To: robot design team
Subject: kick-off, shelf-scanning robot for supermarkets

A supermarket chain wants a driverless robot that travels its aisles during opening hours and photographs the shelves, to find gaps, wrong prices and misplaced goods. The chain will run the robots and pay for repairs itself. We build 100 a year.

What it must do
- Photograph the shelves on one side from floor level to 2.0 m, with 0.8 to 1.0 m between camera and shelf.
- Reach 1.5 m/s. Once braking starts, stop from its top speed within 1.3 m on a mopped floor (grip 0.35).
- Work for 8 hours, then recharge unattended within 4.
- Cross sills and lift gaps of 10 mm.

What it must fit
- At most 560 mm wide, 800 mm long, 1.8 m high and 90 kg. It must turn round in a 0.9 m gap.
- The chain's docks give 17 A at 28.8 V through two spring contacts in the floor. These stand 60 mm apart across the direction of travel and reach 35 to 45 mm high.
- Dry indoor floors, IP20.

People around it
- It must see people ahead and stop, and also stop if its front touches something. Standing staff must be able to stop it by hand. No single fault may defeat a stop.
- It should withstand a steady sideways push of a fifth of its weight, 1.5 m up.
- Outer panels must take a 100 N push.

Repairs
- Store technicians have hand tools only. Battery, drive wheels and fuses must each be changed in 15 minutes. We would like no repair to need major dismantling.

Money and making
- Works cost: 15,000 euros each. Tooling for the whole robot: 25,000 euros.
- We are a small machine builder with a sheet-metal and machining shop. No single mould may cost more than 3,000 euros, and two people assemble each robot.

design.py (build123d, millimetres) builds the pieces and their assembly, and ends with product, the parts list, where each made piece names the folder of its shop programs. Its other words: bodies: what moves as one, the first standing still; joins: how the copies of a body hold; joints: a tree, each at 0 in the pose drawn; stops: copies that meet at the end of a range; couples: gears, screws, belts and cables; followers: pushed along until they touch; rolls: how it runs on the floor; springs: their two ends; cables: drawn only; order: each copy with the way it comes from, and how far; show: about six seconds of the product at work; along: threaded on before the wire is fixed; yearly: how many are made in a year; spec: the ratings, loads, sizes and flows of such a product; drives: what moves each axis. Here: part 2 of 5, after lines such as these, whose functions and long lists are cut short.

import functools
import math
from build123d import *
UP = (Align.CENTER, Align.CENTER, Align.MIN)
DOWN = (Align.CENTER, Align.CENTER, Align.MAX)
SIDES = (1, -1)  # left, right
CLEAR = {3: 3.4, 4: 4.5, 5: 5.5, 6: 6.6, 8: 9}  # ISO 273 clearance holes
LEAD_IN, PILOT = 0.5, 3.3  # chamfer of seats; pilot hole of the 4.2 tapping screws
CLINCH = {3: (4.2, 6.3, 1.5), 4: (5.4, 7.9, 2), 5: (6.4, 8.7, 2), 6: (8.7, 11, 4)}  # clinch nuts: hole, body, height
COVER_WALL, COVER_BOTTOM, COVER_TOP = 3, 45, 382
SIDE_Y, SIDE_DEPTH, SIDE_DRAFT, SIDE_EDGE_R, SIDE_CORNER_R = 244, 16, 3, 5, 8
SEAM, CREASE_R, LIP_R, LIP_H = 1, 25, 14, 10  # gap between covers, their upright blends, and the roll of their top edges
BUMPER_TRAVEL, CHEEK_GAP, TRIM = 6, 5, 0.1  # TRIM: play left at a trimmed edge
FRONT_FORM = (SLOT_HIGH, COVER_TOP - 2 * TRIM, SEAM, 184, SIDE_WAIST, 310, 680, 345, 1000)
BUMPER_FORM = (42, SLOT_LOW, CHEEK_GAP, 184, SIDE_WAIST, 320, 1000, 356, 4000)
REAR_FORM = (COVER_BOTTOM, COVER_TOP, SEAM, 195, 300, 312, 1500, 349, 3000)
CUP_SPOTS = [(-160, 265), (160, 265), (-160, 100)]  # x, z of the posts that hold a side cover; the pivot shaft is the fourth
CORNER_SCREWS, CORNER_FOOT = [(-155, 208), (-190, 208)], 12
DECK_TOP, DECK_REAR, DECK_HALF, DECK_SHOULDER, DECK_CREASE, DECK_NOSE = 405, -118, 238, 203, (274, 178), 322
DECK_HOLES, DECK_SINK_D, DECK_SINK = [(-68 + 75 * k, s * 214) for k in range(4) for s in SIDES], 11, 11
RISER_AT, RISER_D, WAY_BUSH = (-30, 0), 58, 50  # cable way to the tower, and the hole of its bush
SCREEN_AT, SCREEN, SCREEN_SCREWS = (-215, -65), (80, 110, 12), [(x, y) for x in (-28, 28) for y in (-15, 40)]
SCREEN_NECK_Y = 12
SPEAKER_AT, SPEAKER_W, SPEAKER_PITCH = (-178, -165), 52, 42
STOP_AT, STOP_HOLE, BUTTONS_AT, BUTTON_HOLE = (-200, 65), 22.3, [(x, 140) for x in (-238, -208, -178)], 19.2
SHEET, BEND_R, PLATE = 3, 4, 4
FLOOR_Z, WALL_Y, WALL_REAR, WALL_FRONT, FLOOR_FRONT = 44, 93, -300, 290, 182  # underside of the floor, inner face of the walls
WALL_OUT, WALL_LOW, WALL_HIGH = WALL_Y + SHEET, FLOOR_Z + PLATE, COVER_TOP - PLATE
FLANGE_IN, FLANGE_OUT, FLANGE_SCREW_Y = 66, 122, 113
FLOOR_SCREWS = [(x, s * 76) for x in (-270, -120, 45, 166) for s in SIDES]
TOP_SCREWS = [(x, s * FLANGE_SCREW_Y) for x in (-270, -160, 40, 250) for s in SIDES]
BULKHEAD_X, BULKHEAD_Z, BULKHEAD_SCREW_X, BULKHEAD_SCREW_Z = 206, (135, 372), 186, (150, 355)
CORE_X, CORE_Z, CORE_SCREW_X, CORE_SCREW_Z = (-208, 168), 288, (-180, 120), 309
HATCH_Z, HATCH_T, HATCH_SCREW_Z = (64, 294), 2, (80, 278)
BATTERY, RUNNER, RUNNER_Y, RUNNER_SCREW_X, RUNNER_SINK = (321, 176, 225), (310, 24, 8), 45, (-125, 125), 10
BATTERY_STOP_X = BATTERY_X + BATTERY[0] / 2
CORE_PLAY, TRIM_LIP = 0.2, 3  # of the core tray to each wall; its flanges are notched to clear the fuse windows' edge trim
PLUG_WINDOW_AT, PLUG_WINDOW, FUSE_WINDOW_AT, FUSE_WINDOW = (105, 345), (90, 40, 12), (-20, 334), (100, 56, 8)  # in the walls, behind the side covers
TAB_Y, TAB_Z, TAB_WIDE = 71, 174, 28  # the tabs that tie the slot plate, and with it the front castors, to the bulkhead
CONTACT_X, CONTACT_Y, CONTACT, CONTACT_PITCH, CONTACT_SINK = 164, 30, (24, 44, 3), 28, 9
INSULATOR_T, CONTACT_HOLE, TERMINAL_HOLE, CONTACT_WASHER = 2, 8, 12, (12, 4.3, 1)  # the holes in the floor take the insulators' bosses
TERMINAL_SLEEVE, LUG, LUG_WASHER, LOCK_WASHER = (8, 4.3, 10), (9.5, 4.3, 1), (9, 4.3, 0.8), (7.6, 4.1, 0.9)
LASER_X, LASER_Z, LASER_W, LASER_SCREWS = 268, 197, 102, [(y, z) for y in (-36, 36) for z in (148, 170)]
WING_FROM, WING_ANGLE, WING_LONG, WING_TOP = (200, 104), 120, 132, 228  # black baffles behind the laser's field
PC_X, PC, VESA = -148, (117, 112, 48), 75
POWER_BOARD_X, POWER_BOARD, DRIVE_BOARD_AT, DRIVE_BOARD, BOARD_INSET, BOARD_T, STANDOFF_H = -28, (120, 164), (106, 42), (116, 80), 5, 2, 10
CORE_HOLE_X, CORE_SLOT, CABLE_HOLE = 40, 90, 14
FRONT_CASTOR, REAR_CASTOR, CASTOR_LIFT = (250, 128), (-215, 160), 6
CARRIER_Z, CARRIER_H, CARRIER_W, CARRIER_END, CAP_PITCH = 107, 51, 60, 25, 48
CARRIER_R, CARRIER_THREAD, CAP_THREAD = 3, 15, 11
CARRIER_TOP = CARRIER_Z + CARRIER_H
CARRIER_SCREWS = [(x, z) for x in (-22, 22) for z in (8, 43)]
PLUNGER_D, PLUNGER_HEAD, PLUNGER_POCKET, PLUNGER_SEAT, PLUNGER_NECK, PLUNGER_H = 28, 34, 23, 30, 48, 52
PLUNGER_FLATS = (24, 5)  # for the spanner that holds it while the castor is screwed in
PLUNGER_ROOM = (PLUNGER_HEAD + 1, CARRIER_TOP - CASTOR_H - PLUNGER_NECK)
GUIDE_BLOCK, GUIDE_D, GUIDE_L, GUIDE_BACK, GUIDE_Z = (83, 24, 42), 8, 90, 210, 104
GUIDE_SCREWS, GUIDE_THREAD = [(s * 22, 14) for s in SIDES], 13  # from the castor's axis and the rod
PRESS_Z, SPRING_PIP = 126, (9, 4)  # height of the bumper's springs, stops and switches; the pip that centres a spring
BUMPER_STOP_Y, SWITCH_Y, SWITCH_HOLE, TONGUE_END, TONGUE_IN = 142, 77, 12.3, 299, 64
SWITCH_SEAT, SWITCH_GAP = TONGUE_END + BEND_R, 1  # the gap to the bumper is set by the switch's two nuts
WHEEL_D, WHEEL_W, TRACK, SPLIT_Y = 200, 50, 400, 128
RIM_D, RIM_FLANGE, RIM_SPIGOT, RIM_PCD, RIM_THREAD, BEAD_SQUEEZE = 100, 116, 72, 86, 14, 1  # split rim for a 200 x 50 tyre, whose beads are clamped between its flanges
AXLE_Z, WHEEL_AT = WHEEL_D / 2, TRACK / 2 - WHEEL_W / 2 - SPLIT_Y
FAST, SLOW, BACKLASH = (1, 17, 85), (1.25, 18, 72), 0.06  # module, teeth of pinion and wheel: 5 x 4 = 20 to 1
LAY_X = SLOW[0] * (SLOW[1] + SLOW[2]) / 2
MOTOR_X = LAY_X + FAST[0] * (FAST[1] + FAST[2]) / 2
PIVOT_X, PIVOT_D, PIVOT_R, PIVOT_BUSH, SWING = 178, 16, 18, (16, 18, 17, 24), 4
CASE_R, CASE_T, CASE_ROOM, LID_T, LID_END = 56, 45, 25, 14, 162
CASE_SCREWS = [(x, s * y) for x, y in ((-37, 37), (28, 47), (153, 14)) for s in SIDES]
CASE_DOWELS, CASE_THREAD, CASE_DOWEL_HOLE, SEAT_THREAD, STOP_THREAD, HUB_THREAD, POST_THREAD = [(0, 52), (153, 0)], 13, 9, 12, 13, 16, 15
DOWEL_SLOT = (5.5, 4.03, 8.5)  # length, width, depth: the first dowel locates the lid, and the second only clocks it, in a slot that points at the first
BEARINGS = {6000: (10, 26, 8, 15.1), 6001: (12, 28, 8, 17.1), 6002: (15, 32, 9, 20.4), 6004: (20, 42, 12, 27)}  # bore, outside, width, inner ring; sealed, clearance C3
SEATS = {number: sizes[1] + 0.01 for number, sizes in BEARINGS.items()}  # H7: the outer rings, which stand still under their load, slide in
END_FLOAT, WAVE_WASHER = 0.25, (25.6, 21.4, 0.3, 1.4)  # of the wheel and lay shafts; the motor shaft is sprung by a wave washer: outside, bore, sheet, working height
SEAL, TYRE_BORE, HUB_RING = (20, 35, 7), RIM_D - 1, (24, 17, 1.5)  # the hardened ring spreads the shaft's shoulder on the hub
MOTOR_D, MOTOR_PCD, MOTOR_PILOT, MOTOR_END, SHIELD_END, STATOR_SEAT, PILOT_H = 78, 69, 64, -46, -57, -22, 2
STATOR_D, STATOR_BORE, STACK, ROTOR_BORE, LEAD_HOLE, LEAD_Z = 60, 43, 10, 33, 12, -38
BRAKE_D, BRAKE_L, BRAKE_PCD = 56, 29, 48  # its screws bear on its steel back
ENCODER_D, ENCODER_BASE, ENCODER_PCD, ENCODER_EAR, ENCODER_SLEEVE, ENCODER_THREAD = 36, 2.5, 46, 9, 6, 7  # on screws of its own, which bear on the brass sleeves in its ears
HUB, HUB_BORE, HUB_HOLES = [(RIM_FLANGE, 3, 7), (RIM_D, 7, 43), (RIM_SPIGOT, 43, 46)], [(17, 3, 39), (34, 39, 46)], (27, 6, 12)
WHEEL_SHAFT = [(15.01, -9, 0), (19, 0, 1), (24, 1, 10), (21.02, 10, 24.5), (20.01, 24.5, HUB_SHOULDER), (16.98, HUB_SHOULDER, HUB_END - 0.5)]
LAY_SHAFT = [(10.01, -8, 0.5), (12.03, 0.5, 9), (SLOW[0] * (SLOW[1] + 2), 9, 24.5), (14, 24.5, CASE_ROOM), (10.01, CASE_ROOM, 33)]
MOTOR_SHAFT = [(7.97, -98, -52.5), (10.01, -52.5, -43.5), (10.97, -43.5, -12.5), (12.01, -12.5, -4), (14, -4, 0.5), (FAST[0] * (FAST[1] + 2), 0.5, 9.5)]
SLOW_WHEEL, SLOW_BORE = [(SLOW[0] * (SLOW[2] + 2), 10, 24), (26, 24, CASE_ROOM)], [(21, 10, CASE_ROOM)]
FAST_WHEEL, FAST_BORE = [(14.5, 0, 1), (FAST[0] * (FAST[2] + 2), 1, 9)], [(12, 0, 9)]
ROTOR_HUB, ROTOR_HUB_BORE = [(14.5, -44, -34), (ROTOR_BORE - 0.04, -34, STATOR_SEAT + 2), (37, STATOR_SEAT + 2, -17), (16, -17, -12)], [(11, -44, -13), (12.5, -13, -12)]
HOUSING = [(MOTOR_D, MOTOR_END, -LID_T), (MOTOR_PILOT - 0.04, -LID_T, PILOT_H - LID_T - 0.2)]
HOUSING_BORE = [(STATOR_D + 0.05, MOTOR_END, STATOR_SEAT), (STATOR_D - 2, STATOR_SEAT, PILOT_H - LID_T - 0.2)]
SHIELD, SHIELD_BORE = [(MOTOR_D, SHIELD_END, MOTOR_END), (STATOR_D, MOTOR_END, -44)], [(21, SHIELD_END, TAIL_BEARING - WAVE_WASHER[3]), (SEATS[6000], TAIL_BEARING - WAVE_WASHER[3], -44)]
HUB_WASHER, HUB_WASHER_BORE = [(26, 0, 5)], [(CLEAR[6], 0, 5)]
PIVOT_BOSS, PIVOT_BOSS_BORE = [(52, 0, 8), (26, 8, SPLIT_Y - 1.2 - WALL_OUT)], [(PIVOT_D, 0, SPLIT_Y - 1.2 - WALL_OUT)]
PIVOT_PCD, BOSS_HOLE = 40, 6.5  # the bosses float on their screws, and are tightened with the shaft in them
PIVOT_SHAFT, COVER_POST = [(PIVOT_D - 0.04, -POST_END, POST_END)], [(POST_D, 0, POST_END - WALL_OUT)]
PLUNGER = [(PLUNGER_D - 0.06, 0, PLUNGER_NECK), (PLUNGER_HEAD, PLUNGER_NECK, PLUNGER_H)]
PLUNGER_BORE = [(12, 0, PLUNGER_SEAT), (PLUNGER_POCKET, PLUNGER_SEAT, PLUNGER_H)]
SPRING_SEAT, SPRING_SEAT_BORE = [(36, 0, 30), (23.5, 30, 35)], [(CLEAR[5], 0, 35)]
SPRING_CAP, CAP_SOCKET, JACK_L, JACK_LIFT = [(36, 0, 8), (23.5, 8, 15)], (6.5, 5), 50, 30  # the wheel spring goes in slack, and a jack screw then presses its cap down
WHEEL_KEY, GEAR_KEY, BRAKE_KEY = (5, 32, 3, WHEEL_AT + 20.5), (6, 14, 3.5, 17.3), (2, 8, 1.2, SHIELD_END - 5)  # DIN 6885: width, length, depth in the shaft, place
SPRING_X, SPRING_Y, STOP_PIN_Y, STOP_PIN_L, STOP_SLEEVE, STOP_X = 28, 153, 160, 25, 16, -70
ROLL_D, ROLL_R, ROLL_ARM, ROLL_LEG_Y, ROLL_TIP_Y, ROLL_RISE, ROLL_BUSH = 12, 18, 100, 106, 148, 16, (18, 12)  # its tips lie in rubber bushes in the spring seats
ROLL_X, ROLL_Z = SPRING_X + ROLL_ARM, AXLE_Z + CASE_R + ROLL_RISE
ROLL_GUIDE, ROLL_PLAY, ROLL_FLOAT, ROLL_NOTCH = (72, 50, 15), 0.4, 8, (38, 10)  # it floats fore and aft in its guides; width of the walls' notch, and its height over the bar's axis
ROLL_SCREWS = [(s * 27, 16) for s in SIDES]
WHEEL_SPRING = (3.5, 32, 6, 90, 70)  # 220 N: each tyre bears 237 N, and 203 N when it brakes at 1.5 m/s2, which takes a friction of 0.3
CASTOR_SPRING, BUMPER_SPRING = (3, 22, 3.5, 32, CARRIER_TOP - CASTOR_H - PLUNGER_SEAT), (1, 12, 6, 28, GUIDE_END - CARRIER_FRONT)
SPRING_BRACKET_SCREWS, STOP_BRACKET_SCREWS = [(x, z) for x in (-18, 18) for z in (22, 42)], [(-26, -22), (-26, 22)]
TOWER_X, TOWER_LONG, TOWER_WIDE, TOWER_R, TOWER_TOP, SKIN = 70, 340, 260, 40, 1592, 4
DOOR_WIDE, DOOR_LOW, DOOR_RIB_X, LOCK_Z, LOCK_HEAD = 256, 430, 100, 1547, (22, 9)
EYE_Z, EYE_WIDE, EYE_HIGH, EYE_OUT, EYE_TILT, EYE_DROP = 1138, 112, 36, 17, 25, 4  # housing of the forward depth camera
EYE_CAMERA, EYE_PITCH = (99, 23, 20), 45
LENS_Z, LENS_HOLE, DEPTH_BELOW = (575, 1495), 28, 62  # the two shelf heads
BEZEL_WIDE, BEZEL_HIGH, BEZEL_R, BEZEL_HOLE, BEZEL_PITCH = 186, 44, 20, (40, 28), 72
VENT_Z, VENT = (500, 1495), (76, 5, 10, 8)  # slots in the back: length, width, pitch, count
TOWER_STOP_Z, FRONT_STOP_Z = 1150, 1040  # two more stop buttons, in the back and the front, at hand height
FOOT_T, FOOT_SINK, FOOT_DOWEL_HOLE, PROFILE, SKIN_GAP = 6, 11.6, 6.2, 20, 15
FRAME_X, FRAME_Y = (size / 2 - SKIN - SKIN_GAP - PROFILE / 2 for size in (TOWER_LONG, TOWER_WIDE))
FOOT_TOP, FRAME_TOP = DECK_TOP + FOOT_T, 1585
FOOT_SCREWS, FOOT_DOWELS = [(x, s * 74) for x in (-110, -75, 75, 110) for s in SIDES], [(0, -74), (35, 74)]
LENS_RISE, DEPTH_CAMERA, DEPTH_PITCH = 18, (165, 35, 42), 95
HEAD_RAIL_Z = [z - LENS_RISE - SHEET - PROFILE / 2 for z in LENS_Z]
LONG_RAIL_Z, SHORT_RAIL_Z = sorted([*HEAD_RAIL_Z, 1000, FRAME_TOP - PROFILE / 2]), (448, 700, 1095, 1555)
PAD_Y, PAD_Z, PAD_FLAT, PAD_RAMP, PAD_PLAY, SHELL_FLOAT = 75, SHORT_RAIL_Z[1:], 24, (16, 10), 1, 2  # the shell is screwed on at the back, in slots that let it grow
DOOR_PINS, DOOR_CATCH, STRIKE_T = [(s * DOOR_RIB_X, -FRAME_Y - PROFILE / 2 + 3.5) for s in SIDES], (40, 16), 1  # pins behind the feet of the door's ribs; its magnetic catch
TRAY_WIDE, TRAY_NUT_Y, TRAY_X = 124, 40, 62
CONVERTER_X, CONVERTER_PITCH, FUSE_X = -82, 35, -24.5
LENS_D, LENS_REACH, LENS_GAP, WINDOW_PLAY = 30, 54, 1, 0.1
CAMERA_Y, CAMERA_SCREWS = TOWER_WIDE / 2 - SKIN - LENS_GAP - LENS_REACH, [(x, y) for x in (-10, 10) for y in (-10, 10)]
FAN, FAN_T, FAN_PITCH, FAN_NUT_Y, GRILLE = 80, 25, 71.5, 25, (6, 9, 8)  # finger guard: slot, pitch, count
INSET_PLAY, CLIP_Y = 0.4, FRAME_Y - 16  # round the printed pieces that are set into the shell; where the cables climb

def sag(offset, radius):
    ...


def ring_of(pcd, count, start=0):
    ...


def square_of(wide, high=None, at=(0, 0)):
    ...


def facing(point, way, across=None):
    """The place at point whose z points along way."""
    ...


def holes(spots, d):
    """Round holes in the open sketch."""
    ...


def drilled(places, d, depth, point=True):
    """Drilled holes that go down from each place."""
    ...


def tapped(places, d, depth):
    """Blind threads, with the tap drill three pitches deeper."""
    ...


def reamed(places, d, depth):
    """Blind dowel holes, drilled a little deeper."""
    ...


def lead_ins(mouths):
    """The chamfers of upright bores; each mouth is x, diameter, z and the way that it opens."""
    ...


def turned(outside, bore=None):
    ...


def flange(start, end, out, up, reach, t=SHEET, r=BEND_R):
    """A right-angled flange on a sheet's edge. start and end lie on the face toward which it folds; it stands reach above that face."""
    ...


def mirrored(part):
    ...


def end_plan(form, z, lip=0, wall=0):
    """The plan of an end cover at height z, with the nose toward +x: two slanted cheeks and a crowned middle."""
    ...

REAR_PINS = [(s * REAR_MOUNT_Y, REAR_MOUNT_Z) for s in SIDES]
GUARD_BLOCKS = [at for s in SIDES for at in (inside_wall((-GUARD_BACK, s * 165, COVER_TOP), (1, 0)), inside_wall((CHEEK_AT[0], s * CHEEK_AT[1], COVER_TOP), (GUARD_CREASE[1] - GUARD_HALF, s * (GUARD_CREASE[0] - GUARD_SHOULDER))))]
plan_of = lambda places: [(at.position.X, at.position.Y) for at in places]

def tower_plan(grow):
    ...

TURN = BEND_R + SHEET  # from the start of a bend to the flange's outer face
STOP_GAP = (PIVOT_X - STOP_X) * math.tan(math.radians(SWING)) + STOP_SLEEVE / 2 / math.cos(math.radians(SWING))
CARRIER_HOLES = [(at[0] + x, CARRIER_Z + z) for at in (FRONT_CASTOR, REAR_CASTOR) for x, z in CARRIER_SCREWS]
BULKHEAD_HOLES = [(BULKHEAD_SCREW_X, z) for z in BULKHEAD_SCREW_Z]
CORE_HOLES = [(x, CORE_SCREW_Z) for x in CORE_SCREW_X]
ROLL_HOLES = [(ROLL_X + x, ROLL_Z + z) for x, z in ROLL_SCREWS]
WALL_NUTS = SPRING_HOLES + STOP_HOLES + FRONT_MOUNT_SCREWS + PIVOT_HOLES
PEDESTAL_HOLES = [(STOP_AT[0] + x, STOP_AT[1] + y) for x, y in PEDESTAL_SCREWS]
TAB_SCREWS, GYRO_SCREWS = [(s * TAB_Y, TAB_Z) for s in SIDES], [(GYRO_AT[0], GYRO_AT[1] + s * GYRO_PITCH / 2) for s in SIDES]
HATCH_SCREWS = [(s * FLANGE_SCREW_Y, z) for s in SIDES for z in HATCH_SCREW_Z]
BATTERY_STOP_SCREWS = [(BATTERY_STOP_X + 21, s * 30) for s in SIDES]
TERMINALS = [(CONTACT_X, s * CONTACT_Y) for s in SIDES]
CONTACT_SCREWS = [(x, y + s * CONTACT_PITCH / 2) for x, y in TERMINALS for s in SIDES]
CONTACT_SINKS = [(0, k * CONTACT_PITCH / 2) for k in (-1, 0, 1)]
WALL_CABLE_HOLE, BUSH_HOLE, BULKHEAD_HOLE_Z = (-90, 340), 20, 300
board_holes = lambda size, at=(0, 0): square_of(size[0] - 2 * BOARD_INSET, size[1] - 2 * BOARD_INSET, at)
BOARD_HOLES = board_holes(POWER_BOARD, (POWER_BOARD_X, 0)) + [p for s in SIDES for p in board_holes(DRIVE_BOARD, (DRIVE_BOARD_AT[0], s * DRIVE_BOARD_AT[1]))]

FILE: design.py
@functools.cache
def make_left_wall():
    low, high, rear = WALL_LOW + TURN, WALL_HIGH - TURN, WALL_REAR + TURN
    with BuildPart() as wall:
        with BuildSketch(Plane.XZ.offset(-WALL_OUT)):
            Polygon((rear, low), (FLOOR_FRONT + 6, low), (BULKHEAD_X, 78), (BULKHEAD_X, CARRIER_Z), (TONGUE_END, CARRIER_Z), (TONGUE_END, CARRIER_TOP), (BULKHEAD_X, CARRIER_TOP),
                    (BULKHEAD_X, WING_TOP), (WALL_FRONT, WING_TOP), (WALL_FRONT, high), (rear, high), align=None)
            with Locations((MOTOR_X, AXLE_Z + 2)):
                SlotCenterToCenter(8, MOTOR_D + 4, rotation=90, mode=Mode.SUBTRACT)
                Rectangle(MOTOR_D + 4, 100, align=(Align.CENTER, Align.MAX), mode=Mode.SUBTRACT)
            with Locations((ROLL_X, ROLL_Z + ROLL_NOTCH[1])):
                RectangleRounded(ROLL_NOTCH[0], ROLL_ARM, 6, align=(Align.CENTER, Align.MAX), mode=Mode.SUBTRACT)
            holes([(PIVOT_X, AXLE_Z)], PIVOT_D + 2)
            holes([WALL_CABLE_HOLE], BUSH_HOLE)
            holes(CARRIER_HOLES + CUP_SPOTS, CLEAR[6])
            holes(BULKHEAD_HOLES + CORE_HOLES, CLEAR[5])
            holes(WALL_NUTS + ROLL_HOLES, CLINCH[5][0])
            for at, window in ((PLUG_WINDOW_AT, PLUG_WINDOW), (FUSE_WINDOW_AT, FUSE_WINDOW)):
                with Locations(at):
                    RectangleRounded(*window, mode=Mode.SUBTRACT)
        extrude(amount=SHEET)
        for a, b in ((rear + 8, MOTOR_X - MOTOR_D / 2 - 2), (MOTOR_X + MOTOR_D / 2 + 2, FLOOR_FRONT)):
            add(flange((a, WALL_Y, low), (b, WALL_Y, low), (0, 0, -1), (0, -1, 0), WALL_Y - FLANGE_IN))
        add(flange((rear + 8, WALL_OUT, high), (WALL_FRONT, WALL_OUT, high), (0, 0, 1), (0, 1, 0), FLANGE_OUT - WALL_OUT))
        add(flange((rear, WALL_OUT, HATCH_Z[0]), (rear, WALL_OUT, HATCH_Z[1]), (-1, 0, 0), (0, 1, 0), FLANGE_OUT - WALL_OUT))
        add(flange((TONGUE_END, WALL_Y, CARRIER_Z), (TONGUE_END, WALL_Y, CARRIER_TOP), (1, 0, 0), (0, -1, 0), WALL_Y - TONGUE_IN))
        add(drilled([facing((SWITCH_SEAT + SHEET, SWITCH_Y, PRESS_Z), (1, 0, 0))], SWITCH_HOLE, SHEET, False), mode=Mode.SUBTRACT)
        add(drilled([Pos(x, y, WALL_LOW + SHEET) for x, y in FLOOR_SCREWS if y > 0], CLEAR[5], SHEET), mode=Mode.SUBTRACT)
        add(drilled([Pos(x, y, WALL_HIGH) for x, y in TOP_SCREWS if y > 0], CLINCH[5][0], SHEET), mode=Mode.SUBTRACT)
        add(drilled([facing((WALL_REAR, y, z), (-1, 0, 0)) for y, z in HATCH_SCREWS if y > 0], CLINCH[5][0], SHEET), mode=Mode.SUBTRACT)
    return wall.part


def make_right_wall():
    return mirrored(make_left_wall())


def make_bulkhead():
    (low, high), half, back = BULKHEAD_Z, WALL_Y - TURN, BULKHEAD_X - SHEET
    with BuildPart() as bulkhead:
        with BuildSketch(Plane.YZ.offset(back)):
            with Locations((0, (low + high) / 2)):
                Rectangle(2 * half, high - low)
            holes(LASER_SCREWS, CLEAR[5])
            holes(GYRO_SCREWS, CLEAR[4])
            holes(TAB_SCREWS, CLINCH[5][0])
            holes([(0, BULKHEAD_HOLE_Z)], WAY_BUSH)
        extrude(amount=SHEET)
        for s in SIDES:
            add(flange((back, s * half, low), (back, s * half, high), (0, s, 0), (-1, 0, 0), back - BULKHEAD_SCREW_X + 11))
            add(drilled([facing((x, s * WALL_Y, z), (0, s, 0)) for x, z in BULKHEAD_HOLES], CLINCH[5][0], SHEET), mode=Mode.SUBTRACT)
    return bulkhead.part


def make_core_tray():
    (rear, front), half, top = CORE_X, WALL_Y - CORE_PLAY - TURN, CORE_Z + SHEET
    with BuildPart() as tray:
        with BuildSketch(Plane.XY.offset(CORE_Z)):
            with Locations(((rear + front) / 2, 0)):
                Rectangle(front - rear, 2 * half)
            holes(square_of(VESA, at=(PC_X, 0)), CLEAR[4])
            holes(BOARD_HOLES, CLINCH[3][0])
            with Locations((CORE_HOLE_X, 0)):
                SlotOverall(CORE_SLOT, CABLE_HOLE, rotation=90, mode=Mode.SUBTRACT)
        extrude(amount=SHEET)
        for s in SIDES:
            add(flange((rear, s * half, top), (front, s * half, top), (0, s, 0), (0, 0, 1), CORE_SCREW_Z + 11 - top))
            add(drilled([facing((x, s * (half + TURN), z), (0, s, 0)) for x, z in CORE_HOLES], CLINCH[5][0], SHEET), mode=Mode.SUBTRACT)
        with BuildSketch(Plane.XZ):
            with Locations(FUSE_WINDOW_AT):
                RectangleRounded(*FUSE_WINDOW)
            offset(amount=TRIM_LIP)
        extrude(amount=WALL_Y, both=True, mode=Mode.SUBTRACT)
    return tray.part


def make_top_plate():
    """Its rear part is the grey operator deck."""
    lip = sag(LIP_H, LIP_R - COVER_WALL)
    with BuildPart() as plate:
        with BuildSketch(Plane.XY.offset(WALL_HIGH)):
            Rectangle(200, 600)
            add(Pos(0, 0, -COVER_TOP) * end_plan(FRONT_FORM, COVER_TOP, lip, COVER_WALL + SEAM))
            add(Rot(0, 0, 180) * Pos(0, 0, -COVER_TOP) * end_plan(REAR_FORM, COVER_TOP, lip, COVER_WALL + SEAM))
            Rectangle(800, 2 * (SIDE_Y - SIDE_DEPTH) - 1, mode=Mode.INTERSECT)
            with Locations((45, 0)):
                RectangleRounded(280, 176, 20, mode=Mode.SUBTRACT)  # the boards come out through it
            holes(TOP_SCREWS, CLEAR[5])
            holes(DECK_HOLES, CLINCH[6][0])
            holes(plan_of(GUARD_BLOCKS) + PEDESTAL_HOLES + [(x, s * y) for x, y in CORNER_SCREWS for s in SIDES], CLEAR[4])
            holes([(SCREEN_AT[0] + x, SCREEN_AT[1] + y) for x, y in SCREEN_SCREWS], CLEAR[4])
            holes([(SCREEN_AT[0], SCREEN_AT[1] + SCREEN_NECK_Y)], CABLE_HOLE)
            holes(square_of(SPEAKER_PITCH, at=SPEAKER_AT), 3)
            holes([(SPEAKER_AT[0] + x, SPEAKER_AT[1] + y) for x, y in [(0, 0)] + ring_of(28, 6)], 9)
            holes([STOP_AT], 30)
            holes(BUTTONS_AT, BUTTON_HOLE)
        extrude(amount=PLATE)
    return plate.part


CAP_SCREWS = [(s * CAP_PITCH / 2, 0) for s in SIDES]


def make_slot_plate():
    """The floor of the laser's slot: it ties and caps the front castor carriers, and its wings shut the slot at the back."""
    along = Vector(math.cos(math.radians(WING_ANGLE)), math.sin(math.radians(WING_ANGLE)))
    near = Vector(*WING_FROM) + Vector(along.Y, -along.X) * TURN
    far, top = near + along * WING_LONG, CARRIER_TOP + SHEET
    with BuildPart() as plate:
        with BuildSketch(Plane.XY.offset(CARRIER_TOP)):
            add(Pos(-BUMPER_TRAVEL, 0, -CARRIER_TOP) * end_plan(BUMPER_FORM, CARRIER_TOP, 0, COVER_WALL + 2))
            half = [(BULKHEAD_X + TURN, WALL_Y), (near.X, near.Y), (far.X, far.Y), (400, far.Y)]
            Polygon(*half[::-1], *[(x, -y) for x, y in half], align=None, mode=Mode.INTERSECT)
            with Locations((LASER_X, 0)):
                Circle(LASER_W / 2 + 2, mode=Mode.SUBTRACT)
                Rectangle(100, LASER_W + 4, align=(Align.MAX, Align.CENTER), mode=Mode.SUBTRACT)
            holes([(FRONT_CASTOR[0] + x, s * FRONT_CASTOR[1]) for x, _ in CAP_SCREWS for s in SIDES], CLEAR[5])
        extrude(amount=SHEET)
        for y, z in TAB_SCREWS:
            add(flange(*[(BULKHEAD_X + TURN, y + s * TAB_WIDE / 2, top) for s in SIDES], (-1, 0, 0), (0, 0, 1), z + 9 - top))
            add(drilled([facing((BULKHEAD_X + SHEET, y, z), (1, 0, 0))], CLEAR[5], SHEET), mode=Mode.SUBTRACT)
        for s in SIDES:
            add(flange((near.X, s * near.Y, top), (far.X, s * far.Y, top), (-along.Y, s * along.X, 0), (0, 0, 1), WING_TOP - top))
    return plate.part


def make_battery_hatch():
    with BuildPart() as hatch:
        with BuildSketch():
            with Locations((0, sum(HATCH_Z) / 2)):
                RectangleRounded(2 * FLANGE_OUT, HATCH_Z[1] - HATCH_Z[0], 8)
            holes(HATCH_SCREWS, CLEAR[5])
            holes(REAR_PINS, 8.6)
        extrude(amount=HATCH_T)
    return hatch.part


def make_runner():
    with BuildPart() as runner:
        with BuildSketch():
            RectangleRounded(RUNNER[0], RUNNER[1], 5)
        extrude(amount=RUNNER[2])
        with Locations(*[(x, 0, RUNNER[2]) for x in RUNNER_SCREW_X]):
            CounterSinkHole(CLEAR[4] / 2, RUNNER_SINK / 2, counter_sink_angle=90)
    return runner.part


def angle(wide, flat, tall, t, r=BEND_R):
    """A bent angle whose heel lies on the y axis: one leg lies along +x on z = 0, the other stands along +z."""
    with BuildPart() as piece:
        with Locations((r + t, 0, 0)):
            Box(flat - r - t, wide, t, align=(Align.MIN, Align.CENTER, Align.MIN))
        add(flange((r + t, -wide / 2, t), (r + t, wide / 2, t), (-1, 0, 0), (0, 0, 1), tall - t, t, r))
    return piece.part


def make_battery_stop():
    with BuildPart() as stop:
        add(angle(90, 32, 45, PLATE))
        with Locations(*[(x - BATTERY_STOP_X, y, PLATE) for x, y in BATTERY_STOP_SCREWS]):
            Hole(CLEAR[4] / 2)
    return stop.part


def make_contact():
    with BuildPart() as contact:
        with BuildSketch():
            RectangleRounded(CONTACT[0], CONTACT[1], 5)
        extrude(amount=CONTACT[2])
        with Locations(*[(x, y, CONTACT[2]) for x, y in CONTACT_SINKS]):
            CounterSinkHole(CLEAR[4] / 2, CONTACT_SINK / 2, counter_sink_angle=90)
    return contact.part


def make_insulator():
    """Two of these, boss to boss, keep the charging contacts and their screws off the floor plate."""
    with BuildPart() as insulator:
        with BuildSketch():
            RectangleRounded(CONTACT[0] + 8, 2 * CONTACT_Y + CONTACT[1] + 8, 6)
        extrude(amount=-INSULATOR_T)
        for spots, hole, bore in ((CONTACT_SCREWS, CONTACT_HOLE, CLEAR[4]), (TERMINALS, TERMINAL_HOLE, TERMINAL_SLEEVE[0] + 0.6)):
            with Locations(*[(0, y) for _, y in spots]):
                Cylinder(hole / 2 - 0.2, PLATE / 2 - 0.2, align=UP)
                Hole(bore / 2)
    return insulator.part


def circuit_board(size):
    with BuildPart() as board:
        with BuildSketch():
            Rectangle(*size)
            holes(board_holes(size), 3.2)
        extrude(amount=BOARD_T)
    return board.part


def make_power_board():
    return circuit_board(POWER_BOARD)


def make_drive_board():
    return circuit_board(DRIVE_BOARD)


def make_cover_post():
    with BuildPart() as post:
        add(turned(COVER_POST))
        add(tapped([facing((0, 0, 0), (0, 0, -1))], 6, POST_THREAD), mode=Mode.SUBTRACT)
    return post.part


# ======== Castor suspension

def carrier_size(at):
    """How far a castor carrier reaches from its plunger: to the wall, and outward."""
    return at[1] - WALL_OUT, CARRIER_END


def castor_carrier(at):
    inner, outer = carrier_size(at)
    with BuildPart() as carrier:
        with BuildSketch():
            with Locations((0, (outer - inner) / 2)):
                RectangleRounded(CARRIER_W, inner + outer, CARRIER_R)
        extrude(amount=CARRIER_H)
        with Locations((0, 0, CARRIER_H)):
            CounterBoreHole(PLUNGER_D / 2, PLUNGER_ROOM[0] / 2, PLUNGER_ROOM[1])
        add(lead_ins([(0, PLUNGER_D, CARRIER_H - PLUNGER_ROOM[1], 1)]), mode=Mode.SUBTRACT)
        add(tapped([Pos(x, y, CARRIER_H) for x, y in CAP_SCREWS], 5, CAP_THREAD), mode=Mode.SUBTRACT)
        add(tapped([facing((x, -inner, z), (0, -1, 0)) for x, z in CARRIER_SCREWS], 6, CARRIER_THREAD), mode=Mode.SUBTRACT)
    return carrier.part


GUIDE_HOLES = [facing((x, CARRIER_END, GUIDE_Z - CARRIER_Z + z), (0, 1, 0)) for x, z in GUIDE_SCREWS]


def make_front_carrier():
    with BuildPart() as carrier:
        add(castor_carrier(FRONT_CASTOR))
        add(tapped(GUIDE_HOLES, 5, GUIDE_THREAD), mode=Mode.SUBTRACT)
    return carrier.part


def make_rear_carrier():
    return castor_carrier(REAR_CASTOR)


def make_carrier_cap():
    with BuildPart() as cap:
        with BuildSketch():
            RectangleRounded(CARRIER_W + 6, 2 * CARRIER_END, 5)
            holes(CAP_SCREWS, CLEAR[5])
        extrude(amount=SHEET)
    return cap.part


def make_plunger():
    across, high = PLUNGER_FLATS
    with BuildPart() as plunger:
        add(turned(PLUNGER, PLUNGER_BORE))
        with Locations(*[(0, s * (across / 2 + 5), 0) for s in SIDES]):
            Box(PLUNGER_D, 10, high, align=UP, mode=Mode.SUBTRACT)
    return plunger.part


def coil(wire, outside, coils, free, fitted):
    with BuildPart() as spring:
        Cylinder(outside / 2, fitted, align=UP)
        Hole(outside / 2 - wire)
    return spring.part


def make_castor_spring():
    return coil(*CASTOR_SPRING)


def make_wheel_spring():
    return coil(*WHEEL_SPRING)


def make_bumper_spring():
    return coil(*BUMPER_SPRING)


# ======== Drive unit

def toothed(module, teeth):
    """Involute spur teeth of 20 degrees, one of them on +x."""
    pitch, alpha = module * teeth / 2, math.radians(20)
    base, root, tip = pitch * math.cos(alpha), pitch - 1.25 * module, pitch + module
    involute = lambda a: math.tan(a) - a
    half = lambda r: (math.pi * module / 2 - BACKLASH) / (2 * pitch) + involute(alpha) - involute(math.acos(min(base / r, 1)))
    at = lambda r, a: (r * math.cos(a), r * math.sin(a))
    foot, step = max(base, root), 2 * math.pi / teeth
    radii = (foot, (2 * foot + tip) / 3, tip)
    tooth = [Edge.make_three_point_arc(*[at(r, s * half(r)) for r in radii]) for s in SIDES]
    tooth += [Edge.make_line(at(root, s * half(foot)), at(foot, s * half(foot))) for s in SIDES if foot > root]
    tooth += [Edge.make_line(at(tip, -half(tip)), at(tip, half(tip))), Edge.make_line(at(root, half(foot)), at(root, step - half(foot)))]
    return Face(Wire([edge.rotate(Axis.Z, 360 * k / teeth) for k in range(teeth) for edge in tooth]))


def tooth_gaps(module, teeth, step):
    """What the hob takes from a step of a blank."""
    gaps = Face(Wire.make_circle(step[0] / 2 + 1), [toothed(module, teeth).outer_wire()])
    return Solid.extrude(Pos(0, 0, step[1]) * gaps, (0, 0, step[2] - step[1]))


def key_place(key, d):
    """The bottom of a shaft's keyway, which faces +x."""
    return facing((d / 2 - key[2], 0, key[3]), (1, 0, 0), (0, 0, 1))


def parallel_key(key):
    with BuildPart() as piece:
        with BuildSketch():
            SlotOverall(key[1], key[0])
        extrude(amount=key[0])
    return piece.part


def keyway_reach(key, bore):
    return bore / 2 + key[0] - key[2] + 0.3


def hub_keyway(key, bore):
    """The keyway through a hub, toward +x."""
    with BuildPart() as way:
        Box(keyway_reach(key, bore), key[0], 300, align=(Align.MIN, Align.CENTER, Align.CENTER))
    return way.part


SHAFT_KEYS = [(GEAR_KEY, SLOW_BORE[0][0]), (WHEEL_KEY, HUB_BORE[0][0])]
LIGHTENING = (56, 6, 16)  # holes in the gear wheels: circle, count, diameter


def make_wheel_shaft():
    with BuildPart() as shaft:
        add(turned(WHEEL_SHAFT))
        add([key_place(key, d) * parallel_key(key) for key, d in SHAFT_KEYS], mode=Mode.SUBTRACT)
        add(tapped([Pos(0, 0, WHEEL_SHAFT[-1][2])], 6, HUB_THREAD), mode=Mode.SUBTRACT)
    return shaft.part


def make_lay_shaft():
    with BuildPart() as shaft:
        add(turned(LAY_SHAFT))
        add(tooth_gaps(SLOW[0], SLOW[1], LAY_SHAFT[2]), mode=Mode.SUBTRACT)
    return shaft.part


def make_motor_shaft():
    with BuildPart() as shaft:
        add(turned(MOTOR_SHAFT))
        add(tooth_gaps(FAST[0], FAST[1], MOTOR_SHAFT[-1]), mode=Mode.SUBTRACT)
        add(key_place(BRAKE_KEY, MOTOR_SHAFT[0][0]) * parallel_key(BRAKE_KEY), mode=Mode.SUBTRACT)
    return shaft.part


def gear_wheel(stage, blank, bore):
    with BuildPart() as wheel:
        add(turned(blank, bore))
        add(tooth_gaps(stage[0], stage[2], max(blank)), mode=Mode.SUBTRACT)
        with Locations(*ring_of(*LIGHTENING[:2], 30)):
            Hole(LIGHTENING[2] / 2)
    return wheel.part


def make_output_gear():
    with BuildPart() as gear:
        add(gear_wheel(SLOW, SLOW_WHEEL, SLOW_BORE))
        add(hub_keyway(*SHAFT_KEYS[0]), mode=Mode.SUBTRACT)
    return gear.part


def make_lay_gear():
    return gear_wheel(FAST, FAST_WHEEL, FAST_BORE)


def case_outline(end=None):
    """The gear case is also the wheel's swing arm: round about the gears, tapering to the pivot."""
    slant = math.asin((CASE_R - PIVOT_R) / (PIVOT_X - LAY_X))
    touch = lambda x, r, s: (x + r * math.sin(slant), s * r * math.cos(slant))
    with BuildSketch() as outline:
        with Locations((LAY_X / 2, 0)):
            SlotCenterToCenter(LAY_X, 2 * CASE_R)
        with Locations((PIVOT_X, 0)):
            Circle(PIVOT_R)
        Polygon(touch(LAY_X, CASE_R, -1), touch(PIVOT_X, PIVOT_R, -1), touch(PIVOT_X, PIVOT_R, 1), touch(LAY_X, CASE_R, 1), align=None)
        with Locations((sag(10, CASE_R) - CASE_R, 0)):
            Rectangle(1000 if end is None else end + CASE_R - sag(10, CASE_R), 200, align=(Align.MIN, Align.CENTER), mode=Mode.INTERSECT)
    return outline.sketch


GEAR_ROOMS = [(0, SLOW_WHEEL[0][0] + 3), (LAY_X, FAST_WHEEL[1][0] + 3), (MOTOR_X, 30)]


def gear_room():
    with BuildSketch() as room:
        for x, d in GEAR_ROOMS:
            with Locations((x, 0)):
                Circle(d / 2)
        fillet(room.vertices().filter_by(lambda v: abs(v.Y) > 1), 4)
    return room.sketch


CASE_TAIL = sag(10, CASE_R) - CASE_R
SEAT_HOLES = [facing((SPRING_X, s * CASE_R, SPRING_Y - SPLIT_Y), (0, s, 0)) for s in SIDES]
STOP_PIN_HOLE = facing((CASE_TAIL, 0, STOP_PIN_Y - SPLIT_Y), (-1, 0, 0))
MOTOR_SCREWS, BRAKE_SCREWS, ENCODER_SCREWS = ring_of(MOTOR_PCD, 4, 45), ring_of(BRAKE_PCD, 3), ring_of(ENCODER_PCD, 2, 90)
# Round seats: x, diameter, from, to. Beyond each bearing a relief clears its inner ring
CASE_SEATS = [(0, SEATS[6004], CASE_ROOM, CASE_ROOM + BEARINGS[6004][2]), (0, SEAL[1], CASE_ROOM, CASE_T), (LAY_X, SEATS[6000], CASE_ROOM, CASE_ROOM + BEARINGS[6000][2]),
              (LAY_X, 21, CASE_ROOM, CASE_ROOM + BEARINGS[6000][2] + 1), (PIVOT_X, PIVOT_BUSH[1], 0, CASE_T)]
LID_SEATS = [(x, d, -BEARINGS[number][2] - END_FLOAT - deeper, 0) for x, number, relief in ((0, 6002, 27), (LAY_X, 6000, 21)) for d, deeper in ((SEATS[number], 0), (relief, 1))]
MOTOR_SEATS = [(MOTOR_X, MOTOR_PILOT, -LID_T, PILOT_H - LID_T), (MOTOR_X, SEATS[6001], -LID_T, MOTOR_SHAFT[3][2]), (MOTOR_X, 23, -LID_T, 0)]

CASE_MOUTHS = [(x, d, low, -1) for x, d, low, _ in CASE_SEATS[::2]] + [(x, d, high, 1) for x, d, _, high in CASE_SEATS[1::3]]
LID_MOUTHS, MOTOR_MOUTHS = [(x, d, 0, 1) for x, d, _, _ in LID_SEATS[::2]], [(*MOTOR_SEATS[0][:2], -LID_T, -1), (*MOTOR_SEATS[1][:2], PILOT_H - LID_T, -1)]


def make_gear_case():
    split = lambda spots: [facing((x, y, 0), (0, 0, -1)) for x, y in spots]
    with BuildPart() as case:
        extrude(case_outline(), amount=CASE_T, dir=(0, 0, 1))
        extrude(gear_room(), amount=CASE_ROOM, dir=(0, 0, 1), mode=Mode.SUBTRACT)
        add([Pos(x, 0, low) * Solid.make_cylinder(d / 2, high - low) for x, d, low, high in CASE_SEATS], mode=Mode.SUBTRACT)
        add(tapped(split(CASE_SCREWS), 4, CASE_THREAD) + reamed(split(CASE_DOWELS), 4, CASE_DOWEL_HOLE) + lead_ins(CASE_MOUTHS), mode=Mode.SUBTRACT)
        add(tapped(SEAT_HOLES, 5, SEAT_THREAD) + tapped([STOP_PIN_HOLE], 6, STOP_THREAD), mode=Mode.SUBTRACT)
    return case.part


def dowel_slot():
    (x0, y0), (x1, y1) = CASE_DOWELS
    with BuildSketch() as slot:
        with Locations((x1, y1)):
            SlotOverall(*DOWEL_SLOT[:2], rotation=math.degrees(math.atan2(y1 - y0, x1 - x0)))
    return slot.sketch


def make_gear_lid():
    with BuildPart() as lid:
        with BuildSketch():
            add(case_outline(LID_END))
            holes(CASE_SCREWS, CLEAR[4])
            holes(CASE_DOWELS[:1] + [(MOTOR_X + x, y) for x, y in MOTOR_SCREWS], 4)
        extrude(amount=LID_T, dir=(0, 0, -1))
        extrude(dowel_slot(), amount=DOWEL_SLOT[2], dir=(0, 0, -1), mode=Mode.SUBTRACT)
        add([Pos(x, 0, low) * Solid.make_cylinder(d / 2, high - low) for x, d, low, high in LID_SEATS + MOTOR_SEATS], mode=Mode.SUBTRACT)
        add(lead_ins(LID_MOUTHS + MOTOR_MOUTHS), mode=Mode.SUBTRACT)
    return lid.part


LEAD_WAY = facing((-MOTOR_D / 2, 0, LEAD_Z), (-1, 0, 0))


def make_motor_housing():
    with BuildPart() as housing:
        add(turned(HOUSING, HOUSING_BORE))
        with Locations(*MOTOR_SCREWS):
            Hole(CLEAR[4] / 2)
        add(drilled([LEAD_WAY], LEAD_HOLE, 11), mode=Mode.SUBTRACT)
    return housing.part


def make_end_shield():
    """Steel, since the brake's disc rubs on its back."""
    with BuildPart() as shield:
        add(turned(SHIELD, SHIELD_BORE))
        with Locations(*MOTOR_SCREWS):
            Hole(CLEAR[4] / 2)
        with Locations(*BRAKE_SCREWS):
            Hole(1.5)
    return shield.part


def make_rotor_hub():
    return turned(ROTOR_HUB, ROTOR_HUB_BORE)


RIM_SCREWS, RIM_FACE = ring_of(RIM_PCD, 6), HUB[1][2]


def make_wheel_hub():
    with BuildPart() as hub:
        add(turned(HUB, HUB_BORE))
        with Locations(*ring_of(2 * HUB_HOLES[0], HUB_HOLES[1], 30)):
            Hole(HUB_HOLES[2] / 2)
        add(hub_keyway(*SHAFT_KEYS[1]), mode=Mode.SUBTRACT)
        add(tapped([Pos(x, y, RIM_FACE) for x, y in RIM_SCREWS], 5, RIM_THREAD), mode=Mode.SUBTRACT)
    return hub.part


def make_rim_ring():
    """The rim's loose flange."""
    with BuildPart() as ring:
        with BuildSketch():
            Circle(RIM_FLANGE / 2)
            holes([(0, 0)], RIM_SPIGOT + 0.4)
            holes(RIM_SCREWS, CLEAR[5])
        extrude(amount=PLATE)
    return ring.part

def make_hub_washer():
    return turned(HUB_WASHER, HUB_WASHER_BORE)


def make_pivot_shaft():
    return turned(PIVOT_SHAFT)


def make_pivot_boss():
    with BuildPart() as boss:
        add(turned(PIVOT_BOSS, PIVOT_BOSS_BORE))
        with Locations(*ring_of(PIVOT_PCD, 3)):
            Hole(BOSS_HOLE / 2)
    return boss.part


SEAT_MOUTH = facing((SPRING_SEAT[0][0] / 2, 0, ROLL_RISE), (1, 0, 0))


def make_spring_seat():
    """The socket in its side takes a tip of the anti-roll bar, and its floor keeps the bar from wandering sideways."""
    with BuildPart() as seat:
        add(turned(SPRING_SEAT, SPRING_SEAT_BORE))
        add(drilled([SEAT_MOUTH], *ROLL_BUSH), mode=Mode.SUBTRACT)
    return seat.part


ROLL_CORNERS = [(x, s * y) for s in SIDES for x, y in [(-ROLL_ARM, ROLL_TIP_Y), (-ROLL_ARM, ROLL_LEG_Y), (0, ROLL_LEG_Y)][::s]]


def make_roll_bar():
    with BuildPart() as bar:
        with BuildLine():
            FilletPolyline(*ROLL_CORNERS, radius=ROLL_R)
        with BuildSketch(Plane(origin=ROLL_CORNERS[0], z_dir=(0, 1, 0))):
            Circle(ROLL_D / 2)
        sweep()
        chamfer([face.edge() for face in bar.faces().filter_by(GeomType.PLANE)], LEAD_IN)
    return bar.part


def make_roll_guide():
    """A fork that is pushed over the anti-roll bar from the front."""
    long, high, thick = ROLL_GUIDE
    with BuildPart() as guide:
        with BuildSketch():
            RectangleRounded(long, high, 5)
            with Locations((ROLL_FLOAT - long / 2, 0)):
                SlotCenterToCenter(long, ROLL_D + ROLL_PLAY, mode=Mode.SUBTRACT)
            holes(ROLL_SCREWS, CLEAR[5])
        extrude(amount=thick / 2, both=True)
    return guide.part


CAP_MOUTH = facing((0, 0, 0), (0, 0, -1))


def make_spring_cap():
    with BuildPart() as cap:
        add(turned(SPRING_CAP))
        add(drilled([CAP_MOUTH], *CAP_SOCKET), mode=Mode.SUBTRACT)
    return cap.part


def make_spring_bracket():
    with BuildPart() as bracket:
        add(angle(60, SPRING_Y + 18 - WALL_OUT, 54, PLATE))
        with Locations((SPRING_Y - WALL_OUT, 0, PLATE)):
            Hole(3)
        add(drilled([facing((0, y, z), (-1, 0, 0)) for y, z in SPRING_BRACKET_SCREWS], CLEAR[5], PLATE), mode=Mode.SUBTRACT)
    return bracket.part


def make_stop_fork():
    """The swing arm's rubber-sleeved pin moves between its two prongs."""
    reach = STOP_PIN_Y + 10 - WALL_OUT
    with BuildPart() as fork:
        add(angle(2 * STOP_GAP + 30, reach, 38, PLATE))
        with BuildSketch():
            with Locations((reach, 0)):
                RectangleRounded(50, 2 * STOP_GAP, 5)
        extrude(amount=PLATE, mode=Mode.SUBTRACT)
        add(drilled([facing((0, y, -x), (-1, 0, 0)) for x, y in STOP_BRACKET_SCREWS], CLEAR[5], PLATE), mode=Mode.SUBTRACT)
    return fork.part


# ======== Tower

def slotted_section():
    """20 x 20 frame profile with four 6 mm slots and an M5 core."""
    with BuildSketch() as section:
        RectangleRounded(PROFILE, PROFILE, 1.5)
        half = [(10.5, 3), (8.2, 3), (8.2, 5.5), (6.6, 5.5), (4, 2.9)]
        with PolarLocations(0, 4):
            Polygon(*half, *[(x, -y) for x, y in half[::-1]], align=None, mode=Mode.SUBTRACT)
        Circle(2.1, mode=Mode.SUBTRACT)
    return section.sketch


END_THREAD = 18
POST_L, LONG_RAIL_L, SHORT_RAIL_L = FRAME_TOP - FOOT_TOP, 2 * FRAME_X - PROFILE, 2 * FRAME_Y - PROFILE
POST_HOLES = [facing((PROFILE / 2, 0, z - FOOT_TOP), (1, 0, 0)) for z in LONG_RAIL_Z] + [facing((0, PROFILE / 2, z - FOOT_TOP), (0, 1, 0)) for z in SHORT_RAIL_Z]
HEAD_RAIL_HOLES = [facing((PROFILE / 2, 0, (LONG_RAIL_L + s * DEPTH_PITCH) / 2), (1, 0, 0)) for s in SIDES]


def frame_bar(length, cross=(), d=CLEAR[4], both=True):
    with BuildPart() as bar:
        extrude(slotted_section(), amount=length, dir=(0, 0, 1))
        add(drilled([facing((0, 0, 0), (0, 0, -1)), Pos(0, 0, length)][:1 + both], 5, END_THREAD, False), mode=Mode.SUBTRACT)
        if cross:
            add(drilled(cross, d, PROFILE), mode=Mode.SUBTRACT)
    return bar.part


def make_post():
    return frame_bar(POST_L, POST_HOLES, CLEAR[5], False)


def make_long_rail():
    return frame_bar(LONG_RAIL_L)


def make_head_rail():
    return frame_bar(LONG_RAIL_L, HEAD_RAIL_HOLES)


def make_short_rail():
    return frame_bar(SHORT_RAIL_L)


POST_SPOTS = square_of(2 * FRAME_X, 2 * FRAME_Y)


def make_foot_plate():
    with BuildPart() as foot:
        with BuildSketch():
            add(tower_plan(-SKIN - 1))
            holes(FOOT_SCREWS, CLEAR[6])
            holes(FOOT_DOWELS, FOOT_DOWEL_HOLE)
            holes(DOOR_PINS, 6)
            holes([(RISER_AT[0] - TOWER_X, RISER_AT[1])], WAY_BUSH)
        extrude(amount=FOOT_T)
        with Locations(*[facing((x, y, 0), (0, 0, -1)) for x, y in POST_SPOTS]):
            CounterSinkHole(CLEAR[5] / 2, FOOT_SINK / 2, counter_sink_angle=90)
    return foot.part


PC_SCREWS = [p for s in SIDES for p in square_of(VESA, at=(s * TRAY_X, 0))]  # VESA 75
SUPPLY_SCREWS = square_of(CONVERTER_PITCH, VESA, (CONVERTER_X, 0)) + [(FUSE_X, s * VESA / 2) for s in SIDES] + square_of(VESA, at=(TRAY_X, 0))
TRAY_SCREWS = square_of(2 * FRAME_X, 2 * TRAY_NUT_Y)


def make_tray():
    with BuildPart() as tray:
        with BuildSketch():
            RectangleRounded(2 * FRAME_X + PROFILE - 2, TRAY_WIDE, 5)
            holes(sorted({*PC_SCREWS, *SUPPLY_SCREWS}), CLEAR[4])
            holes(TRAY_SCREWS, CLEAR[5])
            holes([(TRAY_X, 0)], 50)
        extrude(amount=SHEET)
    return tray.part


def make_head_plate():
    with BuildPart() as plate:
        with BuildSketch():
            with Locations((0, FRAME_Y + PROFILE / 2)):
                RectangleRounded(DEPTH_PITCH + 20, FRAME_Y + PROFILE / 2 - CAMERA_Y + 22, 5, align=(Align.CENTER, Align.MAX))
            holes([(s * DEPTH_PITCH / 2, FRAME_Y) for s in SIDES], CLEAR[4])
            with Locations(*[(x, CAMERA_Y + y) for x, y in CAMERA_SCREWS]):
                SlotCenterToCenter(6, CLEAR[3], rotation=90, mode=Mode.SUBTRACT)
        extrude(amount=SHEET)
    return plate.part


def make_fan_plate():
    drop = SHORT_RAIL_Z[-1] - VENT_Z[1]
    with BuildPart() as plate:
        with BuildSketch():
            with Locations((0, drop + PROFILE / 2)):
                RectangleRounded(FAN + 10, drop + PROFILE / 2 + FAN / 2 + 5, 5, align=(Align.CENTER, Align.MAX))
            slot, pitch, count = GRILLE
            for y in [pitch * (k - (count - 1) / 2) for k in range(count)]:
                with Locations((0, y)):
                    SlotOverall(round(2 * math.sqrt((FAN / 2 - 2) ** 2 - y ** 2)), slot, mode=Mode.SUBTRACT)
            holes(square_of(FAN_PITCH), CLINCH[4][0])
            holes([(s * FAN_NUT_Y, drop) for s in SIDES], CLEAR[5])
        extrude(amount=SHEET)
    return plate.part


SHELL_TOP = TOWER_TOP - SKIN
LEFT_FACE = lambda z: facing((0, TOWER_WIDE / 2, z), (0, 1, 0), (1, 0, 0))
BACK_FACE = lambda z: facing((-TOWER_LONG / 2, 0, z), (-1, 0, 0), (0, 1, 0))
FRONT_FACE = lambda z: facing((TOWER_LONG / 2, 0, z), (1, 0, 0), (0, 1, 0))
EYE_PLACE = FRONT_FACE(EYE_Z)
EYE_FACE = Pos(0, 0, EYE_OUT) * Rot(EYE_TILT, 0, 0) * Pos(0, -EYE_DROP, 0)


def make_shell():
    with BuildPart() as shell:
        with BuildSketch(Plane.XY.offset(DECK_TOP)):
            add(tower_plan(0))
            add(tower_plan(-SKIN), mode=Mode.SUBTRACT)
            Rectangle(DOOR_WIDE + 2 * SEAM, TOWER_WIDE, align=(Align.CENTER, Align.MAX), mode=Mode.SUBTRACT)
        extrude(amount=SHELL_TOP - DECK_TOP)
        with BuildSketch(*[Plane(LEFT_FACE(z)) for z in LENS_Z]):
            Circle(LENS_HOLE / 2)
            with Locations((0, DEPTH_BELOW)):
                RectangleRounded(BEZEL_WIDE + 2 * INSET_PLAY, BEZEL_HIGH + 2 * INSET_PLAY, BEZEL_R + INSET_PLAY)
        with BuildSketch(Plane(EYE_PLACE)):
            SlotOverall(EYE_WIDE + 2 * INSET_PLAY, EYE_HIGH + 2 * INSET_PLAY)
        with BuildSketch(*[Plane(BACK_FACE(z)) for z in VENT_Z]):
            with GridLocations(0, VENT[2], 1, VENT[3]):
                SlotOverall(*VENT[:2])
        with BuildSketch(*[Plane(BACK_FACE(z)) for z in PAD_Z]):
            with GridLocations(2 * PAD_Y, 0, 2, 1):
                SlotCenterToCenter(2 * SHELL_FLOAT, CLEAR[6], rotation=90)
        with BuildSketch(Plane(BACK_FACE(TOWER_STOP_Z)), Plane(FRONT_FACE(FRONT_STOP_Z))):
            Circle(STOP_HOLE / 2)
        extrude(amount=-SKIN, mode=Mode.SUBTRACT)
    return shell.part


def make_cap():
    with BuildPart() as cap:
        extrude(tower_plan(0), amount=SKIN)
    return cap.part


def make_door():
    with BuildPart() as door:
        with BuildSketch():
            with Locations((0, DOOR_LOW)):
                Rectangle(DOOR_WIDE, SHELL_TOP - SEAM - DOOR_LOW, align=(Align.CENTER, Align.MIN))
            with BuildSketch(mode=Mode.SUBTRACT):  # 19 mm cam lock, two flats
                with Locations((0, LOCK_Z)):
                    Circle(9.6)
                    Rectangle(16.2, 20, mode=Mode.INTERSECT)
        extrude(amount=-SKIN)
    return door.part


def make_door_rib():
    with BuildPart() as rib:
        Box(20, HEAD_RAIL_Z[1] + 20 - FOOT_TOP, SKIN_GAP, align=(Align.CENTER, Align.MIN, Align.MIN))
    return rib.part


def ramped_pad(high):
    """Cut on edge from the sheet of the door's ribs. Its back, on y = 0, is bonded to the shell; its ramps ride over the rails as the shell is lowered."""
    long, drop = PAD_RAMP
    half = [(PAD_FLAT / 2 + long, 0), (PAD_FLAT / 2 + long, high - drop), (PAD_FLAT / 2, high)]
    with BuildPart() as pad:
        with BuildSketch():
            Polygon(*half, *[(-x, y) for x, y in half[::-1]], align=None)
        extrude(amount=SKIN_GAP)
    return pad.part


PAD_MOUTH, PAD_HOLE = facing((0, 0, SKIN_GAP / 2), (0, -1, 0)), 5 + 2 * SHELL_FLOAT


def make_shell_pad():
    with BuildPart() as pad:
        add(ramped_pad(SKIN_GAP))
        add(drilled([PAD_MOUTH], PAD_HOLE, SKIN_GAP), mode=Mode.SUBTRACT)
    return pad.part


def make_shell_guide():
    return ramped_pad(SKIN_GAP - PAD_PLAY)


def make_bezel():
    with BuildPart() as bezel:
        with BuildSketch(Plane.XY.offset(-SKIN)):
            RectangleRounded(BEZEL_WIDE + 16, BEZEL_HIGH + 16, BEZEL_R + 8)
            Rectangle(LENS_D + 10, BEZEL_WIDE, mode=Mode.SUBTRACT)  # the lenses pass here as the shell is lowered
        extrude(amount=-2)
        with BuildSketch(Plane.XY.offset(-SKIN)):
            RectangleRounded(BEZEL_WIDE, BEZEL_HIGH, BEZEL_R)
        extrude(amount=SKIN + 1)
        chamfer(bezel.faces().sort_by(Axis.Z)[-1].edges(), 0.8)
        with BuildSketch():
            with GridLocations(BEZEL_PITCH, 0, 2, 1):
                RectangleRounded(*BEZEL_HOLE, 8)
        extrude(amount=10, both=True, mode=Mode.SUBTRACT)
    return bezel.part


def make_window():
    """Bonded into the lens hole, flush with the shell."""
    with BuildPart() as window:
        Cylinder(LENS_HOLE / 2 - WINDOW_PLAY, SKIN, align=UP)
    return window.part


EYE_BACK = EYE_FACE * Pos(0, 0, -EYE_CAMERA[2])
EYE_SCREWS = [EYE_BACK * facing((s * EYE_PITCH / 2, 0, -3), (0, 0, -1)) for s in SIDES]


def make_eye_housing():
    with BuildPart() as housing:
        with BuildSketch(Plane.XY.offset(-SKIN)):
            SlotOverall(EYE_WIDE, EYE_HIGH)
        extrude(amount=40)
        split(bisect_by=Plane(EYE_FACE), keep=Keep.BOTTOM)
        fillet(housing.faces().sort_by(Axis.Z)[-1].edges(), 1.2)
        with BuildSketch(Plane.XY.offset(-SKIN)):
            SlotOverall(EYE_WIDE + 16, EYE_HIGH + 16)
        extrude(amount=-7)
        with BuildSketch(Plane(EYE_BACK)):
            SlotOverall(EYE_CAMERA[0] + 0.6, EYE_CAMERA[1] + 0.6)
        extrude(amount=30, mode=Mode.SUBTRACT)
        add(drilled(EYE_SCREWS, CLEAR[3], 5) + drilled([at * Pos(0, 0, 15) for at in EYE_SCREWS], 7, 15, False), mode=Mode.SUBTRACT)
        add(drilled([EYE_BACK], 12, 20), mode=Mode.SUBTRACT)
    return housing.part


# ======== Bought parts, modelled to their catalogue sizes

def tube(outside, bore, low, high):
    with BuildPart() as piece:
        with BuildSketch(Plane.XY.offset(low)):
            Circle(outside / 2)
            if bore:
                Circle(bore / 2, mode=Mode.SUBTRACT)
        extrude(amount=high - low)
    return piece.part


def washer(outside, bore, high):
    return tube(outside, bore, 0, high)


def screw(d, length, head, socket):
    """A screw whose head, a list of radius and z, bears on z = 0."""
    top = head[-1][1]
    with BuildPart() as piece:
        with BuildSketch(Plane.XZ):
            Polygon((0, top), (0, -length), (0.38 * d, -length), (d / 2, 0.12 * d - length), *head, align=None)
        revolve()
        with BuildSketch(Plane.XY.offset(top)):
            RegularPolygon(socket / 2, 6, major_radius=False)
        extrude(amount=-0.35 * d, mode=Mode.SUBTRACT)
    return piece.part


@functools.cache
def button_screw(d, length):
    r, k = {3: 2.85, 4: 3.8, 5: 4.75, 6: 5.25}[d], 0.55 * d
    return screw(d, length, [(d / 2, 0), (r, 0), (r, 0.15 * k), (0.82 * r, 0.62 * k), (0.48 * r, k)], {3: 2, 4: 2.5, 5: 3, 6: 4}[d])


@functools.cache
def cap_screw(d, length):
    r = {3: 2.75, 4: 3.5, 5: 4.25, 6: 5}[d]
    return screw(d, length, [(d / 2, 0), (r, 0), (r, 0.9 * d), (r - 0.1 * d, d)], {3: 2.5, 4: 3, 5: 4, 6: 5}[d])


@functools.cache
def sunk_screw(d, length):
    return screw(d, length, [(d / 2, -0.62 * d), (1.12 * d, 0)], 0.6 * d)


@functools.cache
def tapping_screw(length):
    return screw(4.2, length, [(2.1, 0), (4, 0), (4, 2), (2.6, 3.4)], 2.5)


@functools.cache
def shoulder_screw(length):
    """ISO 7379, 8 mm shoulder, M6."""
    return screw(6, 11, [(3, 0), (3.98, 0), (3.98, length), (6.5, length), (6.5, length + 5.5)], 4)


@functools.cache
def hex_nut(d, flats, high):
    with BuildPart() as nut:
        with BuildSketch():
            RegularPolygon(flats / 2, 6, major_radius=False)
            Circle(d / 2, mode=Mode.SUBTRACT)
        extrude(amount=high)
    return nut.part


def lock_nut(d, flats, high, overall):
    return hex_nut(d, flats, high) + tube(flats - 0.6, d, high, overall)


def hex_bolt(d, length, flats, high):
    with BuildPart() as bolt:
        with BuildSketch():
            RegularPolygon(flats / 2, 6, major_radius=False)
        extrude(amount=high)
        Cylinder(d / 2, length, align=DOWN)
        chamfer(bolt.edges().sort_by(Axis.Z)[0], 0.1 * d)
    return bolt.part


def washer_screw(length):
    """M5. Its captive washer spans a slot."""
    return button_screw(5, length).translate((0, 0, 1.2)) + tube(15, 0, 0, 1.2)


def make_wave_washer():
    outside, bore, sheet, high = WAVE_WASHER
    wave = lambda d: Edge.make_spline([(x, y, (high - sheet) / 2 * (1 + math.cos(3 * math.atan2(y, x)))) for x, y in ring_of(d, 36)], periodic=True)
    with BuildPart() as washer:
        extrude(Face.make_surface_from_curves(wave(bore), wave(outside)), amount=sheet, dir=(0, 0, 1))
    return washer.part


@functools.cache
def clinch_nut(d):
    hole, body, high = CLINCH[d]
    return tube(hole, d, -0.9, 0) + tube(body, d, 0, high)


def flanged_bush(bore, outside, long, collar):
    return tube(outside, bore + 0.04, 1 - long, 0) + tube(collar, bore + 0.04, 0, 1)


@functools.cache
def bearing_ring(number, outer):
    bore, outside, wide, race = BEARINGS[number]
    return turned([(outside, 0, wide)], [(race + 0.4, 0, wide)]) if outer else turned([(race, 0, wide)], [(bore, 0, wide)])


def make_slot_nut():
    with BuildPart() as nut:
        with BuildSketch(Plane.XZ):
            half = [(2.9, -0.6), (2.9, -1.8), (5.2, -1.8), (5.2, -3.3), (3.2, -5.3)]
            Polygon(*[(-x, z) for x, z in half], *half[::-1], align=None)
        extrude(amount=5, both=True)
        Hole(2.5)
    return nut.part


def make_shaft_collar():
    with BuildPart() as collar:
        add(turned([(28, 0, 12)], [(PIVOT_D, 0, 12)]))
        add(drilled([facing((14, 0, 6), (1, 0, 0))], 6, 8, False), mode=Mode.SUBTRACT)
    return collar.part


def make_shaft_seal():
    bore, outside, wide = SEAL
    with BuildPart() as seal:
        with BuildSketch(Plane.XZ):
            Polygon((bore / 2 + 1, 0), (outside / 2, 0), (outside / 2, wide), (outside / 2 - 2, wide), (outside / 2 - 2, 2), (bore / 2 + 2.5, 2), (bore / 2 + 2.5, 6), (bore / 2, 5), align=None)
        revolve()
    return seal.part
